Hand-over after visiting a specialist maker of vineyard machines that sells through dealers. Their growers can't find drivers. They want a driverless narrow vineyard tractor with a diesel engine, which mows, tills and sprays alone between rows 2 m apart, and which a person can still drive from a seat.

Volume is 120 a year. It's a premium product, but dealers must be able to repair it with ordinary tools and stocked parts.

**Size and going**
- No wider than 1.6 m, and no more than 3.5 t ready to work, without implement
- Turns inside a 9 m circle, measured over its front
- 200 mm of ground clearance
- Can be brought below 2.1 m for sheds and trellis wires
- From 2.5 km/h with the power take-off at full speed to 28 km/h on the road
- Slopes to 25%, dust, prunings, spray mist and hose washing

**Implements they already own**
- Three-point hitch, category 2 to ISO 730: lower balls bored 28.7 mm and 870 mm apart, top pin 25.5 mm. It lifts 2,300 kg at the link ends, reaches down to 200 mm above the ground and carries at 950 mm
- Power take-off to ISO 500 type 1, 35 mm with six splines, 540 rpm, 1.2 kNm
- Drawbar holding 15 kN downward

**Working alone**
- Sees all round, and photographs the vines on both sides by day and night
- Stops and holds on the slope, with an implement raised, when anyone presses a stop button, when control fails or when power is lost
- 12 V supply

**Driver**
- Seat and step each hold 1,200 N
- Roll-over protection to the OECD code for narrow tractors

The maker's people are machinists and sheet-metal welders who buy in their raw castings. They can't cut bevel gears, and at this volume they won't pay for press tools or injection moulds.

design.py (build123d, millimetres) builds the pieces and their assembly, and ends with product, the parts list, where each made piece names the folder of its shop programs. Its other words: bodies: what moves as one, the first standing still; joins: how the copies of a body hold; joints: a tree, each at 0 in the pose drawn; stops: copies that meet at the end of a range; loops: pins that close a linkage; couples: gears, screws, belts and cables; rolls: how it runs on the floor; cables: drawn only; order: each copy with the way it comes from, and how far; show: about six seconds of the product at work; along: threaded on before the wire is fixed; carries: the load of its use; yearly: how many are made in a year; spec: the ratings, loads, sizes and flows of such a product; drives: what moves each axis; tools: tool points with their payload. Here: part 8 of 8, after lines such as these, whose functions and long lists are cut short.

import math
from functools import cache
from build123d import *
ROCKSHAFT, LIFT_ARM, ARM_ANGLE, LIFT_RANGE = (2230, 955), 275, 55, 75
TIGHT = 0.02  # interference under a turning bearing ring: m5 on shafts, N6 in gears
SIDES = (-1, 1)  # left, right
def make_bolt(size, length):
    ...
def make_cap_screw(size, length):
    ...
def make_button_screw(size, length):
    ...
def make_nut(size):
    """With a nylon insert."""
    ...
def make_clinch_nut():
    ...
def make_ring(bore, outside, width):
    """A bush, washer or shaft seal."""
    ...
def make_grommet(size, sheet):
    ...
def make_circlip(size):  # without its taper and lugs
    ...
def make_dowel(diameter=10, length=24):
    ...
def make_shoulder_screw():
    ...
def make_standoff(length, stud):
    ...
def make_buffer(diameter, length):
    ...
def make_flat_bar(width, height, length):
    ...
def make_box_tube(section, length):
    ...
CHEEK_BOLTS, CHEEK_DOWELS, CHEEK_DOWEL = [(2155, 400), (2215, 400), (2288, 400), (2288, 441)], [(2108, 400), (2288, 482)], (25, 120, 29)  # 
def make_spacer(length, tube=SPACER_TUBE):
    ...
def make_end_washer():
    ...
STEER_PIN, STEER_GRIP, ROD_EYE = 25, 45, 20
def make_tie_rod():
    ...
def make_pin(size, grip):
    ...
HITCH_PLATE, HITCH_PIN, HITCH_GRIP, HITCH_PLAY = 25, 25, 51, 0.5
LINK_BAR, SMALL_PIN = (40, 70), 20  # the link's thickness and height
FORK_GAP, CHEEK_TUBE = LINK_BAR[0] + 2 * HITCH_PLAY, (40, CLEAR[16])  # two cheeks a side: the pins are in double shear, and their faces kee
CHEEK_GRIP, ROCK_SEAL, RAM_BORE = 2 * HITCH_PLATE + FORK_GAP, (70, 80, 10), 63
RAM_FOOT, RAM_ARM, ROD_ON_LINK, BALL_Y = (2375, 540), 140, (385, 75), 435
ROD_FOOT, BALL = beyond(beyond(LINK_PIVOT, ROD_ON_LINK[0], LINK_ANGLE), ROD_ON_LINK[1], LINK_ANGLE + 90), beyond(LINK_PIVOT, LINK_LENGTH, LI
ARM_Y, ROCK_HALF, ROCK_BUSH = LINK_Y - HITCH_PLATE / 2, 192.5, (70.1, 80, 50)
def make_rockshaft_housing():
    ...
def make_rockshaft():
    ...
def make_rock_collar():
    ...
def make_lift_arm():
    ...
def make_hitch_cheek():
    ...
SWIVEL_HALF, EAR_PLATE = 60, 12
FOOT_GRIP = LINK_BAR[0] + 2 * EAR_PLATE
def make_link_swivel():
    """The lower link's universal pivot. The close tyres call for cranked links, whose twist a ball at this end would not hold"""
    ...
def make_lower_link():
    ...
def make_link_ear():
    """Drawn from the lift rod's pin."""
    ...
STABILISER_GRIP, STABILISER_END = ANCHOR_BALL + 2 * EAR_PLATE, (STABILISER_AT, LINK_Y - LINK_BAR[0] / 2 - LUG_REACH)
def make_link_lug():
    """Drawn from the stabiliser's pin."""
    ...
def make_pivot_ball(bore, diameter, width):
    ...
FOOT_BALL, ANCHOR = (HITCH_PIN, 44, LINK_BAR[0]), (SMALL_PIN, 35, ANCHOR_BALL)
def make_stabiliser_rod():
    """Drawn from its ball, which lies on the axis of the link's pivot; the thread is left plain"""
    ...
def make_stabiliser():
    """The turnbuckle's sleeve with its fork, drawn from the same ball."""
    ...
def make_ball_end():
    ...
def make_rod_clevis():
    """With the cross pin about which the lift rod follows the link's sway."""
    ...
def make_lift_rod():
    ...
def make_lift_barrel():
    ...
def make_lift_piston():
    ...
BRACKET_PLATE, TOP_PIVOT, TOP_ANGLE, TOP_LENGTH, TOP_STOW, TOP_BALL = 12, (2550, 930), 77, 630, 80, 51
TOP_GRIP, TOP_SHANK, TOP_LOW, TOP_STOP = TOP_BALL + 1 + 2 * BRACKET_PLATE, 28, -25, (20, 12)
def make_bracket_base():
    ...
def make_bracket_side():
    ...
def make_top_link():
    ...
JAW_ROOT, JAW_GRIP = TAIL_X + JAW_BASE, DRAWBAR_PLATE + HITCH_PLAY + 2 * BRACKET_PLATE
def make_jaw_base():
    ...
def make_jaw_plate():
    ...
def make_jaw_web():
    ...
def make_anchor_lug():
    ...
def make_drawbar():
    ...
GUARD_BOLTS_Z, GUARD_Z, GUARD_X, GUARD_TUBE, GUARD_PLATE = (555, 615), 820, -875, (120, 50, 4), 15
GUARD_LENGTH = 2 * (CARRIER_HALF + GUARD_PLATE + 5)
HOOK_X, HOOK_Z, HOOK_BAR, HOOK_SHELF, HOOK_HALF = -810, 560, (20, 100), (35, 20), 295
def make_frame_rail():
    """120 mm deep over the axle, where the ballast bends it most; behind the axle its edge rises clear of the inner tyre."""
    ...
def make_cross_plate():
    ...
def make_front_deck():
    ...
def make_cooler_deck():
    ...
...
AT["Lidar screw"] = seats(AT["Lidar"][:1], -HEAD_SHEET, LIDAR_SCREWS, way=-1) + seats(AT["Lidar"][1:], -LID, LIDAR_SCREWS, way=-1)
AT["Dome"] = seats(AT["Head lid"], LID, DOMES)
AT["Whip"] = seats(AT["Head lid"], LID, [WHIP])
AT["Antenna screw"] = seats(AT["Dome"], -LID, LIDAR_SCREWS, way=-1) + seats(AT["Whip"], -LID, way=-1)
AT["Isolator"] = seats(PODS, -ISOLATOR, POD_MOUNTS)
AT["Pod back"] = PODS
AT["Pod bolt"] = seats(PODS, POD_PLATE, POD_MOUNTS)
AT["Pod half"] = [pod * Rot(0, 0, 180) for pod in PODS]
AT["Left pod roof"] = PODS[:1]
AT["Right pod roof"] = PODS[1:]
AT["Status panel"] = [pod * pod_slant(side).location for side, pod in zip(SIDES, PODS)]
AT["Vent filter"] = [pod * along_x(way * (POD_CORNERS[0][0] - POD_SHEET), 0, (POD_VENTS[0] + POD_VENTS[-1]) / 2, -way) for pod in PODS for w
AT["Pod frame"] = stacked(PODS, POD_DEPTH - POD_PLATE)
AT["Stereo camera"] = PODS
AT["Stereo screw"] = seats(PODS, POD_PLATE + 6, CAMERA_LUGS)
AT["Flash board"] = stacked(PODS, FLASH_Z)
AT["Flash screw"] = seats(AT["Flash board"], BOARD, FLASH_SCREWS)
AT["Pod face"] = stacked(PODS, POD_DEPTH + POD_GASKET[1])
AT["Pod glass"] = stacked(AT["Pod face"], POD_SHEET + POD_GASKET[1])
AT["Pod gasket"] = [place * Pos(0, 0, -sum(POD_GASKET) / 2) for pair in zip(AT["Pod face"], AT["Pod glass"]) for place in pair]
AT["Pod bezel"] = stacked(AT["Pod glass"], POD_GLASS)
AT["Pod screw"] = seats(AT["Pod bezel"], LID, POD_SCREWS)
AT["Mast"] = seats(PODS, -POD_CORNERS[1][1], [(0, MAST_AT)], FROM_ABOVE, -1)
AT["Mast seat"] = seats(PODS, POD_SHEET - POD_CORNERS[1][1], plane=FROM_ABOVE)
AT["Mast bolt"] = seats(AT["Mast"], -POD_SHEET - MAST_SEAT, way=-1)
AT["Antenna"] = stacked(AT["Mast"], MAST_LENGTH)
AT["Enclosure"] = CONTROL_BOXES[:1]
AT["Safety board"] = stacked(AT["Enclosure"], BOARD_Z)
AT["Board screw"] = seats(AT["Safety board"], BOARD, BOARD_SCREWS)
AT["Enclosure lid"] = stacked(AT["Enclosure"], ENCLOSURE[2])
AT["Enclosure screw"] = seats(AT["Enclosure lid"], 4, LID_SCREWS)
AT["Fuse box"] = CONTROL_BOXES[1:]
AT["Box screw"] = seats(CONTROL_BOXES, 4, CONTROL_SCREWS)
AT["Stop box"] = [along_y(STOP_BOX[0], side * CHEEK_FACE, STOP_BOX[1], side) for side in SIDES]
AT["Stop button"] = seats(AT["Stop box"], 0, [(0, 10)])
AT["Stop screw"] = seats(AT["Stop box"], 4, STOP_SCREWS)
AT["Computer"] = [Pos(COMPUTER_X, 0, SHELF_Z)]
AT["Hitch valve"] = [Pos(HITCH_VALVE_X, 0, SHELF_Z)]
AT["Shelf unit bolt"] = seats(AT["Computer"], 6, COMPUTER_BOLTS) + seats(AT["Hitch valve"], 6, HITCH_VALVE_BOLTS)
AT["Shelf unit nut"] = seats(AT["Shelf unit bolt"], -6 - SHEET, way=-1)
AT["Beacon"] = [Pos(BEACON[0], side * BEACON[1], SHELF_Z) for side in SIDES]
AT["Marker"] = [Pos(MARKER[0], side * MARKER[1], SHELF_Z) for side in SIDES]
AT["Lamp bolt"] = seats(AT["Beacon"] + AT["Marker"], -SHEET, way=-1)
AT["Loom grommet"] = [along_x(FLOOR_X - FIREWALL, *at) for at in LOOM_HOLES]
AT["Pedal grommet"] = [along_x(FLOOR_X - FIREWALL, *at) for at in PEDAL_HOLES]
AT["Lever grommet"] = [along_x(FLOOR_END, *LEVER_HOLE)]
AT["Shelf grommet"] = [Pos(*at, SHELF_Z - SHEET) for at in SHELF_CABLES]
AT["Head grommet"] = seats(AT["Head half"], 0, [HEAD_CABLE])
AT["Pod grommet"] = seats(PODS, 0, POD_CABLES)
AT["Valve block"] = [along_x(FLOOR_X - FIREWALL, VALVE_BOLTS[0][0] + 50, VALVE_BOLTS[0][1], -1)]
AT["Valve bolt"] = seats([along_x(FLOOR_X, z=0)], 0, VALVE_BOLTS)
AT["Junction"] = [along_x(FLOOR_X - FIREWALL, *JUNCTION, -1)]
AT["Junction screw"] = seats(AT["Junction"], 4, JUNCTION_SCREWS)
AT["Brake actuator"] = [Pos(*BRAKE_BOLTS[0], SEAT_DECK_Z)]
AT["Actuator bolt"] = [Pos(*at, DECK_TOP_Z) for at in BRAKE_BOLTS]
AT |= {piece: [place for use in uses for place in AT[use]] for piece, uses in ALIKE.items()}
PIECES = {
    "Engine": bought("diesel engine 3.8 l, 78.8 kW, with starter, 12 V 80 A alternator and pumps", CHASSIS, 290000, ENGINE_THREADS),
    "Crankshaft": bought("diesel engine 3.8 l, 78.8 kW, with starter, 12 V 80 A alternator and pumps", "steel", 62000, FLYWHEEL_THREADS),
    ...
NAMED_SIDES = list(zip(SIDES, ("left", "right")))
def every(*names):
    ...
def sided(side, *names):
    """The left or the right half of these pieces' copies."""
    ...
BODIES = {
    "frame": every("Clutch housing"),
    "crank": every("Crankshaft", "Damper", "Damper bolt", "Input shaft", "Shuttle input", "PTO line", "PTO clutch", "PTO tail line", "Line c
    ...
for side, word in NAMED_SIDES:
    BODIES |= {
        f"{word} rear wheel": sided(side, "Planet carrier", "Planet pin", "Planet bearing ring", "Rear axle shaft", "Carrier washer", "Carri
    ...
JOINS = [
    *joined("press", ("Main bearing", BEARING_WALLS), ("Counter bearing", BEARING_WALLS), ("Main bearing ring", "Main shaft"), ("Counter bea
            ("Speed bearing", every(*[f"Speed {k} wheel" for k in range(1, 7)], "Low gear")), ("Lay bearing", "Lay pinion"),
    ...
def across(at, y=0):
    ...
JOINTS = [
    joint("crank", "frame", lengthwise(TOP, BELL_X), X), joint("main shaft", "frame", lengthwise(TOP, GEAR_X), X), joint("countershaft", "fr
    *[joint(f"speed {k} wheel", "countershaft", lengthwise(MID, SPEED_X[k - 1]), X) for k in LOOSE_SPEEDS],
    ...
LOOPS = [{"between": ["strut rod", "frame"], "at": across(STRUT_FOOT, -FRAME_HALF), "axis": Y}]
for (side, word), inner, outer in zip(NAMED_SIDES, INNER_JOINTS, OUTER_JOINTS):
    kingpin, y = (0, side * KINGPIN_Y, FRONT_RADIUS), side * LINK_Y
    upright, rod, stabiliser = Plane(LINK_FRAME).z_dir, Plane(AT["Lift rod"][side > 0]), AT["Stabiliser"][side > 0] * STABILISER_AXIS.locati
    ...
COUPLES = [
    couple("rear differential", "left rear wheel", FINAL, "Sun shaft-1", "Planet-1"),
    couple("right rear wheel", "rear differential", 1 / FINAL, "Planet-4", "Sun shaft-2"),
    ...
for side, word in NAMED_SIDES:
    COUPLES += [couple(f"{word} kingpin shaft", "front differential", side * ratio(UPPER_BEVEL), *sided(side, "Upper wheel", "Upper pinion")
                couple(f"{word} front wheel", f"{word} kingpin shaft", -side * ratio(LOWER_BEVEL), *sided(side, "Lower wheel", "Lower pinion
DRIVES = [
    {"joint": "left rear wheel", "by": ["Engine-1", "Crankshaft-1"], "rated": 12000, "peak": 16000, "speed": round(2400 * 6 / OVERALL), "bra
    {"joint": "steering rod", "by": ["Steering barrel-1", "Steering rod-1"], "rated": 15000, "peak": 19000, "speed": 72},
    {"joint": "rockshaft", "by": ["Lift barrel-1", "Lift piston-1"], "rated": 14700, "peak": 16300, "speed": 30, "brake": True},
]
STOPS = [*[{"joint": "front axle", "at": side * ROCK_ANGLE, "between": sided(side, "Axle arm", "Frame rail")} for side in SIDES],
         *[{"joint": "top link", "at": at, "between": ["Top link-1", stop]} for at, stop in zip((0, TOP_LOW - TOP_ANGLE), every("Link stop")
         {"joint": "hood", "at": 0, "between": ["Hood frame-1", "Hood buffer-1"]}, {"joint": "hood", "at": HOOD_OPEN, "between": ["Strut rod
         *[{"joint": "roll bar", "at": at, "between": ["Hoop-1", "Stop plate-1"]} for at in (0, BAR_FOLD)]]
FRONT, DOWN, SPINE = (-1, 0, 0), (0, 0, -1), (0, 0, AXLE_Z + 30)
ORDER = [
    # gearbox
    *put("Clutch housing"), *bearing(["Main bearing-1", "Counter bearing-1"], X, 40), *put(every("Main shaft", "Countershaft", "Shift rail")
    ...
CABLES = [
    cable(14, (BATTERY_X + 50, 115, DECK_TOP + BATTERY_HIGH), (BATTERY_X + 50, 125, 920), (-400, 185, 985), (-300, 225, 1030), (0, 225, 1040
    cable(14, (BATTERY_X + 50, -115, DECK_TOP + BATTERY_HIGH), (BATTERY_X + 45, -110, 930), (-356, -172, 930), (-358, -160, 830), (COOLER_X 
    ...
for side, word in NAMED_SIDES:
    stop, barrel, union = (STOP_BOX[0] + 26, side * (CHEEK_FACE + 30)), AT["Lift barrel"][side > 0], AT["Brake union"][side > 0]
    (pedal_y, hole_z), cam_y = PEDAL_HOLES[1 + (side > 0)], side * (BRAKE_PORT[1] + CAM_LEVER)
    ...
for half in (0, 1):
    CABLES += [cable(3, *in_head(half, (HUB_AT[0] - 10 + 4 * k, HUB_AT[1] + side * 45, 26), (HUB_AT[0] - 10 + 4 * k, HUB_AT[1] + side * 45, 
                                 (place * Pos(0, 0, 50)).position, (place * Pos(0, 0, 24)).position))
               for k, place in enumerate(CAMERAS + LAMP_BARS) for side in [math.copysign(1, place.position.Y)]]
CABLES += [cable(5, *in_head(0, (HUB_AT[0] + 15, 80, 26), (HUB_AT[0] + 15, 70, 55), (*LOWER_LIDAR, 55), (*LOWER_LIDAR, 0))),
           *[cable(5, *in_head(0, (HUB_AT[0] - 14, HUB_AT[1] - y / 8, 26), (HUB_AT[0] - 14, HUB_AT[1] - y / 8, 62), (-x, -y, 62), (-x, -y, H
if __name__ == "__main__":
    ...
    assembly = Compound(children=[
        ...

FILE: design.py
        *[at * make_tie_rod() for at in AT["Tie rod"]],  # Tie rod
        *[at * make_pin(STEER_PIN, STEER_GRIP) for at in AT["Steering pin"]],  # Steering pin
        *[at * make_rear_disc() for at in AT["Rear disc"]],  # Rear disc

        *[at * make_disc_rib() for at in AT["Disc rib"]],  # Disc rib
        *[at * make_bolt(16, 30) for at in AT["Rear wheel bolt"]],  # Rear wheel bolt
        *[at * make_lug_ring() for at in AT["Lug ring"]],  # Lug ring
        *[at * make_rear_rim() for at in AT["Rear rim"]],  # Rear rim
        *[at * make_tyre(*REAR_TYRE) for at in AT["Rear tyre"]],  # Rear tyre
        *[at * make_front_disc() for at in AT["Front disc"]],  # Front disc
        *[at * make_front_rim() for at in AT["Front rim"]],  # Front rim
        *[at * make_tyre_valve() for at in AT["Tyre valve"]],  # Tyre valve
        *[at * make_tyre(*FRONT_TYRE) for at in AT["Front tyre"]],  # Front tyre
        *[at * make_hub_cap() for at in AT["Hub cap"]],  # Hub cap
        *[at * make_rockshaft_housing() for at in AT["Rockshaft housing"]],  # Rockshaft housing
        *[at * make_bolt(16, 50) for at in AT["Lift bolt"]],  # Lift bolt
        *[at * make_rockshaft() for at in AT["Rockshaft"]],  # Rockshaft
        *[at * make_ring(*ROCK_BUSH) for at in AT["Rock bush"]],  # Rock bush
        *[at * make_ring(*ROCK_SEAL) for at in AT["Rock seal"]],  # Rock seal
        *[at * make_rock_collar() for at in AT["Rock collar"]],  # Rock collar
        *[at * make_lift_arm() for at in AT["Lift arm"]],  # Lift arm
        *[at * make_hitch_cheek() for at in AT["Hitch cheek"]],  # Hitch cheek
        *[at * make_spacer(FORK_GAP, CHEEK_TUBE) for at in AT["Cheek spacer"]],  # Cheek spacer
        *[at * make_bolt(16, 120) for at in AT["Cheek bolt"]],  # Cheek bolt
        *[at * make_dowel(CHEEK_DOWEL[0] + TIGHT, CHEEK_DOWEL[1]) for at in AT["Cheek dowel"]],  # Cheek dowel
        *[at * make_link_swivel() for at in AT["Link swivel"]],  # Link swivel
        *[at * make_lower_link() for at in AT["Lower link"]],  # Lower link
        *[at * make_link_ear() for at in AT["Link ear"]],  # Link ear
        *[at * make_link_lug() for at in AT["Link lug"]],  # Link lug
        *[at * make_ball_end() for at in AT["Ball end"]],  # Ball end
        *[at * make_lift_rod() for at in AT["Lift rod"]],  # Lift rod
        *[at * make_rod_clevis() for at in AT["Rod clevis"]],  # Rod clevis
        *[at * make_pivot_ball(*FOOT_BALL) for at in AT["Rod ball"]],  # Rod ball
        *[at * make_stabiliser() for at in AT["Stabiliser"]],  # Stabiliser
        *[at * make_stabiliser_rod() for at in AT["Stabiliser rod"]],  # Stabiliser rod
        *[at * make_pivot_ball(*ANCHOR) for at in AT["Stabiliser ball"]],  # Stabiliser ball
        *[at * make_lift_barrel() for at in AT["Lift barrel"]],  # Lift barrel
        *[at * make_lift_piston() for at in AT["Lift piston"]],  # Lift piston
        *[at * make_pin(HITCH_PIN, CHEEK_GRIP) for at in AT["Cheek pin"]],  # Cheek pin
        *[at * make_pin(HITCH_PIN, HITCH_GRIP) for at in AT["Clevis pin"]],  # Clevis pin
        *[at * make_pin(HITCH_PIN, FOOT_GRIP) for at in AT["Foot pin"]],  # Foot pin
        *[at * make_pin(SMALL_PIN, 2 * SWIVEL_HALF) for at in AT["Swivel pin"]],  # Swivel pin
        *[at * make_pin(SMALL_PIN, STABILISER_GRIP) for at in AT["Stabiliser pin"]],  # Stabiliser pin
        *[at * make_bracket_base() for at in AT["Bracket base"]],  # Bracket base
        *[at * make_bracket_side() for at in AT["Bracket side"]],  # Bracket side
        *[at * make_flat_bar(*TOP_STOP, TOP_GRIP - 2 * BRACKET_PLATE) for at in AT["Link stop"]],  # Link stop
        *[at * make_top_link() for at in AT["Top link"]],  # Top link
        *[at * make_pin(HITCH_PIN, TOP_GRIP) for at in AT["Top pin"]],  # Top pin
        *[at * make_lock_pin(80) for at in AT["Stow pin"]],  # Stow pin
        *[at * make_jaw_base() for at in AT["Jaw base"]],  # Jaw base
        *[at * make_drawbar() for at in AT["Drawbar"]],  # Drawbar
        *[at * make_jaw_plate() for at in AT["Jaw plate"]],  # Jaw plate
        *[at * make_jaw_web() for at in AT["Jaw web"]],  # Jaw web
        *[at * make_anchor_lug() for at in AT["Anchor lug"]],  # Anchor lug
        *[at * make_pin(HITCH_PIN, JAW_GRIP) for at in AT["Drawbar pin"]],  # Drawbar pin
        *[at * make_frame_rail() for at in AT["Frame rail"]],  # Frame rail
        *[at * make_cross_plate() for at in AT["Cross plate"]],  # Cross plate
        *[at * make_front_deck() for at in AT["Front deck"]],  # Front deck
        *[at * make_cooler_deck() for at in AT["Cooler deck"]],  # Cooler deck
        *[at * make_front_plate() for at in AT["Front plate"]],  # Front plate
        *[at * make_flat_bar(*HOOK_SHELF, 2 * HOOK_HALF) for at in AT["Hook shelf"]],  # Hook shelf
        *[at * make_flat_bar(*HOOK_BAR, 2 * HOOK_HALF) for at in AT["Hook bar"]],  # Hook bar
        *[at * make_weight() for at in AT["Weight"]],  # Weight
        *[at * make_weight_rod() for at in AT["Weight rod"]],  # Weight rod
        *[at * make_ring(*WASHER) for at in AT["Weight washer"]],  # Weight washer
        *[at * make_guard_cheek() for at in AT["Guard cheek"]],  # Guard cheek
        *[at * make_box_tube(GUARD_TUBE, GUARD_LENGTH) for at in AT["Guard tube"]],  # Guard tube
        *[at * make_side_panel() for at in AT["Side panel"]],  # Side panel
        *[at * make_floor() for at in AT["Floor"]],  # Floor
        *[at * make_bolt(12, 25) for at in AT["Tunnel bolt"]],  # Tunnel bolt
        *[at * make_firewall() for at in AT["Firewall"]],  # Firewall
        *[at * make_pedestal() for at in AT["Pedestal"]],  # Pedestal
        *[at * make_seat_deck() for at in AT["Seat deck"]],  # Seat deck
        *[at * make_box_tube(DECK_BEAM, BEAM_LENGTH) for at in AT["Deck beam"]],  # Deck beam
        *[at * make_fender_wall() for at in AT["Fender wall"]],  # Fender wall
        *[at * make_fender() for at in AT["Fender"]],  # Fender
        *[at * make_fender_bead() for at in AT["Fender bead"]],  # Fender bead
        *[at * make_tail_lamp() for at in AT["Tail lamp"]],  # Tail lamp
        *[at * make_rear_shelf() for at in AT["Rear shelf"]],  # Rear shelf
        *[at * make_step() for at in AT["Step"]],  # Step
        *[at * make_fuel_tank() for at in AT["Fuel tank"]],  # Fuel tank
        *[at * make_filler() for at in AT["Filler"]],  # Filler
        *[at * make_tank_outlet() for at in AT["Tank outlet"]],  # Tank outlet
        *[at * make_tank_strap() for at in AT["Tank strap"]],  # Tank strap
        *[at * make_bolt(6, 10) for at in AT["Strap bolt"]],  # Strap bolt
        *[at * make_column_bracket() for at in AT["Column bracket"]],  # Column bracket
        *[at * make_steering_unit() for at in AT["Steering unit"]],  # Steering unit
        *[at * make_standoff(DASH_STANDOFF, FIREWALL) for at in AT["Dash standoff"]],  # Dash standoff
        *[at * make_console() for at in AT["Console"]],  # Console
        *[at * make_display() for at in AT["Display"]],  # Display
        *[at * make_button_screw(6, 20) for at in AT["Dash screw"]],  # Dash screw
        *[at * make_steering_column() for at in AT["Steering column"]],  # Steering column
        *[at * make_column_shaft() for at in AT["Column shaft"]],  # Column shaft
        *[at * make_cap_screw(8, 25) for at in AT["Column screw"]],  # Column screw
        *[at * make_steering_wheel() for at in AT["Steering wheel"]],  # Steering wheel
        *[at * make_seat() for at in AT["Seat"]],  # Seat
        *[at * make_belt_reel() for at in AT["Belt reel"]],  # Belt reel
        *[at * make_belt_buckle() for at in AT["Belt buckle"]],  # Belt buckle
        *[at * make_pedal() for at in AT["Pedal"]],  # Pedal
        *[at * make_brake_pedal() for at in AT["Brake pedal"]],  # Brake pedal
        *[at * make_lever_box() for at in AT["Lever box"]],  # Lever box
        *[at * make_knob() for at in AT["Knob"]],  # Knob
        *[at * make_hood() for at in AT["Hood"]],  # Hood
        *[at * make_screen() for at in AT["Screen"]],  # Screen
        *[at * make_hood_frame() for at in AT["Hood frame"]],  # Hood frame
        *[at * make_clinch_nut() for at in AT["Clinch nut"]],  # Clinch nut
        *[at * make_standoff(COVER_STANDOFF, COVER_STUD) for at in AT["Hood standoff"]],  # Hood standoff
        *[at * make_hood_cover() for at in AT["Hood cover"]],  # Hood cover
        *[at * make_cover_plate() for at in AT["Cover plate"]],  # Cover plate
        *[at * make_hinge_lug() for at in AT["Hinge lug"]],  # Hinge lug
        *[at * make_strut_barrel(HOOD_STRUT) for at in AT["Strut barrel"]],  # Strut barrel
        *[at * make_strut_rod(HOOD_STRUT, STRUT_LENGTH, STRUT_STROKE) for at in AT["Strut rod"]],  # Strut rod
        *[at * make_buffer(36, BUFFER_HEIGHT) for at in AT["Hood buffer"]],  # Hood buffer
        *[at * make_latch_case() for at in AT["Latch case"]],  # Latch case
        *[at * make_latch_bolt() for at in AT["Latch bolt"]],  # Latch bolt
        *[at * make_latch_pull() for at in AT["Latch pull"]],  # Latch pull
        *[at * make_nose() for at in AT["Nose"]],  # Nose
        *[at * make_left_headlamp() for at in AT["Left headlamp"]],  # Left headlamp
        *[at * make_right_headlamp() for at in AT["Right headlamp"]],  # Right headlamp
        *[at * make_nose_block() for at in AT["Nose block"]],  # Nose block
        *[at * make_foot_plate() for at in AT["Foot plate"]],  # Foot plate
        *[at * make_box_tube(POST, OUTRIGGER) for at in AT["Outrigger"]],  # Outrigger
        *[at * make_box_tube(POST, POST_TOP - POST_FOOT) for at in AT["Post"]],  # Post
        *[at * make_screw_pad() for at in AT["Locker pad"]],  # Locker pad
        *[at * make_screw_pad() for at in AT["Bottle pad"]],  # Bottle pad
        *[at * make_inner_cheek() for at in AT["Inner cheek"]],  # Inner cheek
        *[at * make_outer_cheek() for at in AT["Outer cheek"]],  # Outer cheek
        *[at * make_flat_bar(CHEEK, POST[1], STOP_TOP - POST_TOP) for at in AT["Stop plate"]],  # Stop plate
        *[at * make_box_tube(STAY, STAY_LENGTH) for at in AT["Stay"]],  # Stay
        *[at * make_control_plate() for at in AT["Control plate"]],  # Control plate
        *[at * make_hoop() for at in AT["Hoop"]],  # Hoop
        *[at * make_bar_sleeve() for at in AT["Bar sleeve"]],  # Bar sleeve
        *[at * make_bar_lug() for at in AT["Bar lug"]],  # Bar lug
        *[at * make_strut_barrel(BAR_STRUT) for at in AT["Bar strut barrel"]],  # Bar strut barrel
        *[at * make_strut_rod(BAR_STRUT, math.dist(BAR_STRUT_FOOT, BAR_STRUT_HEAD), 3) for at in AT["Bar strut rod"]],  # Bar strut rod
        *[at * make_bolt(16, 110) for at in AT["Hinge bolt"]],  # Hinge bolt
        *[at * make_lock_pin(BAR_GRIP) for at in AT["Lock pin"]],  # Lock pin
        *[at * make_locker(*TOOL_BOX) for at in AT["Tool box"]],  # Tool box
        *[at * make_locker(*UREA_TANK) for at in AT["Urea tank"]],  # Urea tank
        *[at * make_bolt(6, 12) for at in AT["Locker bolt"]],  # Locker bolt
        *[at * make_bottle_bracket() for at in AT["Bottle bracket"]],  # Bottle bracket
        *[at * make_extinguisher() for at in AT["Extinguisher"]],  # Extinguisher
        *[at * make_head_post() for at in AT["Head post"]],  # Head post
        *[at * make_head_half() for at in AT["Head half"]],  # Head half
        *[at * make_head_lid() for at in AT["Head lid"]],  # Head lid
        *[at * make_window_unit(CAMERA_WINDOW) for at in AT["Head camera"]],  # Head camera
        *[at * make_window_unit(LAMP_WINDOW) for at in AT["Lamp bar"]],  # Lamp bar
        *[at * make_camera_hub() for at in AT["Camera hub"]],  # Camera hub
        *[at * make_button_screw(4, 10) for at in AT["Camera hub screw"]],  # Camera hub screw
        *[at * make_lidar() for at in AT["Lidar"]],  # Lidar
        *[at * make_dome() for at in AT["Dome"]],  # Dome
        *[at * make_whip() for at in AT["Whip"]],  # Whip
        *[at * make_buffer(30, ISOLATOR) for at in AT["Isolator"]],  # Isolator
        *[at * make_pod_back() for at in AT["Pod back"]],  # Pod back
        *[at * make_cap_screw(8, 14) for at in AT["Pod bolt"]],  # Pod bolt
        *[at * make_pod_half() for at in AT["Pod half"]],  # Pod half
        *[at * make_pod_half(-1) for at in AT["Left pod roof"]],  # Left pod roof
        *[at * make_pod_half(1) for at in AT["Right pod roof"]],  # Right pod roof
        *[at * make_status_panel() for at in AT["Status panel"]],  # Status panel
        *[at * make_vent_filter() for at in AT["Vent filter"]],  # Vent filter
        *[at * make_pod_frame() for at in AT["Pod frame"]],  # Pod frame
        *[at * make_stereo_camera() for at in AT["Stereo camera"]],  # Stereo camera
        *[at * make_flash_board() for at in AT["Flash board"]],  # Flash board
        *[at * make_pod_face() for at in AT["Pod face"]],  # Pod face
        *[at * make_pod_glass() for at in AT["Pod glass"]],  # Pod glass
        *[at * make_pod_gasket() for at in AT["Pod gasket"]],  # Pod gasket
        *[at * make_pod_bezel() for at in AT["Pod bezel"]],  # Pod bezel
        *[at * make_button_screw(4, 16) for at in AT["Pod screw"]],  # Pod screw
        *[at * make_mast() for at in AT["Mast"]],  # Mast
        *[at * make_mast_seat() for at in AT["Mast seat"]],  # Mast seat
        *[at * make_bolt(8, 25) for at in AT["Mast bolt"]],  # Mast bolt
        *[at * make_antenna() for at in AT["Antenna"]],  # Antenna
        *[at * make_enclosure() for at in AT["Enclosure"]],  # Enclosure
        *[at * make_safety_board() for at in AT["Safety board"]],  # Safety board
        *[at * make_enclosure_lid() for at in AT["Enclosure lid"]],  # Enclosure lid
        *[at * make_button_screw(4, 12) for at in AT["Enclosure screw"]],  # Enclosure screw
        *[at * make_fuse_box() for at in AT["Fuse box"]],  # Fuse box
        *[at * make_stop_box() for at in AT["Stop box"]],  # Stop box
        *[at * make_stop_button() for at in AT["Stop button"]],  # Stop button
        *[at * make_computer() for at in AT["Computer"]],  # Computer
        *[at * make_hitch_valve() for at in AT["Hitch valve"]],  # Hitch valve
        *[at * make_beacon() for at in AT["Beacon"]],  # Beacon
        *[at * make_marker() for at in AT["Marker"]],  # Marker
        *[at * make_grommet(LOOM_HOLE, FIREWALL) for at in AT["Loom grommet"]],  # Loom grommet
        *[at * make_grommet(LEAD_HOLE, FIREWALL) for at in AT["Pedal grommet"]],  # Pedal grommet
        *[at * make_grommet(LEAD_HOLE, SHEET) for at in AT["Lever grommet"]],  # Lever grommet
        *[at * make_grommet(SHELF_HOLE, SHEET) for at in AT["Shelf grommet"]],  # Shelf grommet
        *[at * make_grommet(LEAD_HOLE, HEAD_SHEET) for at in AT["Head grommet"]],  # Head grommet
        *[at * make_grommet(POD_HOLE, POD_PLATE) for at in AT["Pod grommet"]],  # Pod grommet
        *[at * make_valve_block() for at in AT["Valve block"]],  # Valve block
        *[at * make_junction() for at in AT["Junction"]],  # Junction
        *[at * make_brake_actuator() for at in AT["Brake actuator"]],  # Brake actuator
        *[at * make_bolt(8, 16) for at in AT["Bolt M8x16"]],  # Bolt M8x16
        *[at * make_bolt(8, 20) for at in AT["Bolt M8x20"]],  # Bolt M8x20
        *[at * make_bolt(10, 20) for at in AT["Bolt M10x20"]],  # Bolt M10x20
        *[at * make_bolt(10, 25) for at in AT["Bolt M10x25"]],  # Bolt M10x25
        *[at * make_bolt(10, 30) for at in AT["Bolt M10x30"]],  # Bolt M10x30
        *[at * make_bolt(10, 35) for at in AT["Bolt M10x35"]],  # Bolt M10x35
        *[at * make_bolt(12, 30) for at in AT["Bolt M12x30"]],  # Bolt M12x30
        *[at * make_bolt(12, 40) for at in AT["Bolt M12x40"]],  # Bolt M12x40
        *[at * make_bolt(16, 25) for at in AT["Bolt M16x25"]],  # Bolt M16x25
        *[at * make_bolt(16, 35) for at in AT["Bolt M16x35"]],  # Bolt M16x35
        *[at * make_bolt(16, 40) for at in AT["Bolt M16x40"]],  # Bolt M16x40
        *[at * make_bolt(16, 45) for at in AT["Bolt M16x45"]],  # Bolt M16x45
        *[at * make_circlip(SMALL_PIN) for at in AT["Circlip 20"]],  # Circlip 20
        *[at * make_circlip(STEER_PIN) for at in AT["Circlip 25"]],  # Circlip 25
        *[at * make_end_washer() for at in AT["End washer"]],  # End washer
        *[at * make_nut(8) for at in AT["Nut M8"]],  # Nut M8
        *[at * make_nut(10) for at in AT["Nut M10"]],  # Nut M10
        *[at * make_nut(16) for at in AT["Nut M16"]],  # Nut M16
        *[at * make_button_screw(3, 8) for at in AT["Screw M3x8"]],  # Screw M3x8
        *[at * make_button_screw(5, 10) for at in AT["Screw M5x10"]],  # Screw M5x10
        *[at * make_button_screw(6, 10) for at in AT["Screw M6x10"]],  # Screw M6x10
        *[at * make_button_screw(6, 12) for at in AT["Screw M6x12"]],  # Screw M6x12
        *[at * make_button_screw(6, 16) for at in AT["Screw M6x16"]],  # Screw M6x16
        *[at * make_shoulder_screw() for at in AT["Shoulder screw"]],  # Shoulder screw
    ])

product = {
    "name": "Autonomous vineyard tractor", "yearly": 120, "pieces": PIECES, "bodies": BODIES, "joins": JOINS, "joints": JOINTS, "loops": LOOPS, "couples": COUPLES,
    "drives": DRIVES, "stops": STOPS, "order": ORDER, "cables": CABLES,
    "rolls": {"along": FRONT, "driven_by": "left rear wheel",
              "wheels": [[f"{word} {end} wheel", *sided(side, f"{end.title()} tyre")] for end in ("rear", "front") for side, word in NAMED_SIDES]},
    "tools": [{"on": copy, "at": across(BALL, side * BALL_Y), "payload_kg": 1150} for side, copy in zip(SIDES, every("Ball end"))],
    "show": [{"move": {"rockshaft": -LIFT_RANGE}, "seconds": 1.2}, {"move": {"left rear wheel": 120}, "seconds": 1.5, "steady": True},
             {"move": {"rockshaft": 0, "steering rod": 90, "steering wheel": 470}, "seconds": 1.2}, {"move": {"left rear wheel": 200}, "seconds": 1},
             {"move": {"steering rod": -60, "steering wheel": -313}, "seconds": 1.2}],
    "carries": [{"on": ["Seat-1"], "newtons": 1200}, {"on": ["Step-1"], "newtons": 1200}, {"on": ["Drawbar-1"], "newtons": 15000}],
    "spec": {"grams": 3000000, "volts": 12},  # the mass is an estimate: base tractor, ballast and autonomy kit; oil, fuel and coolant aren't drawn
}
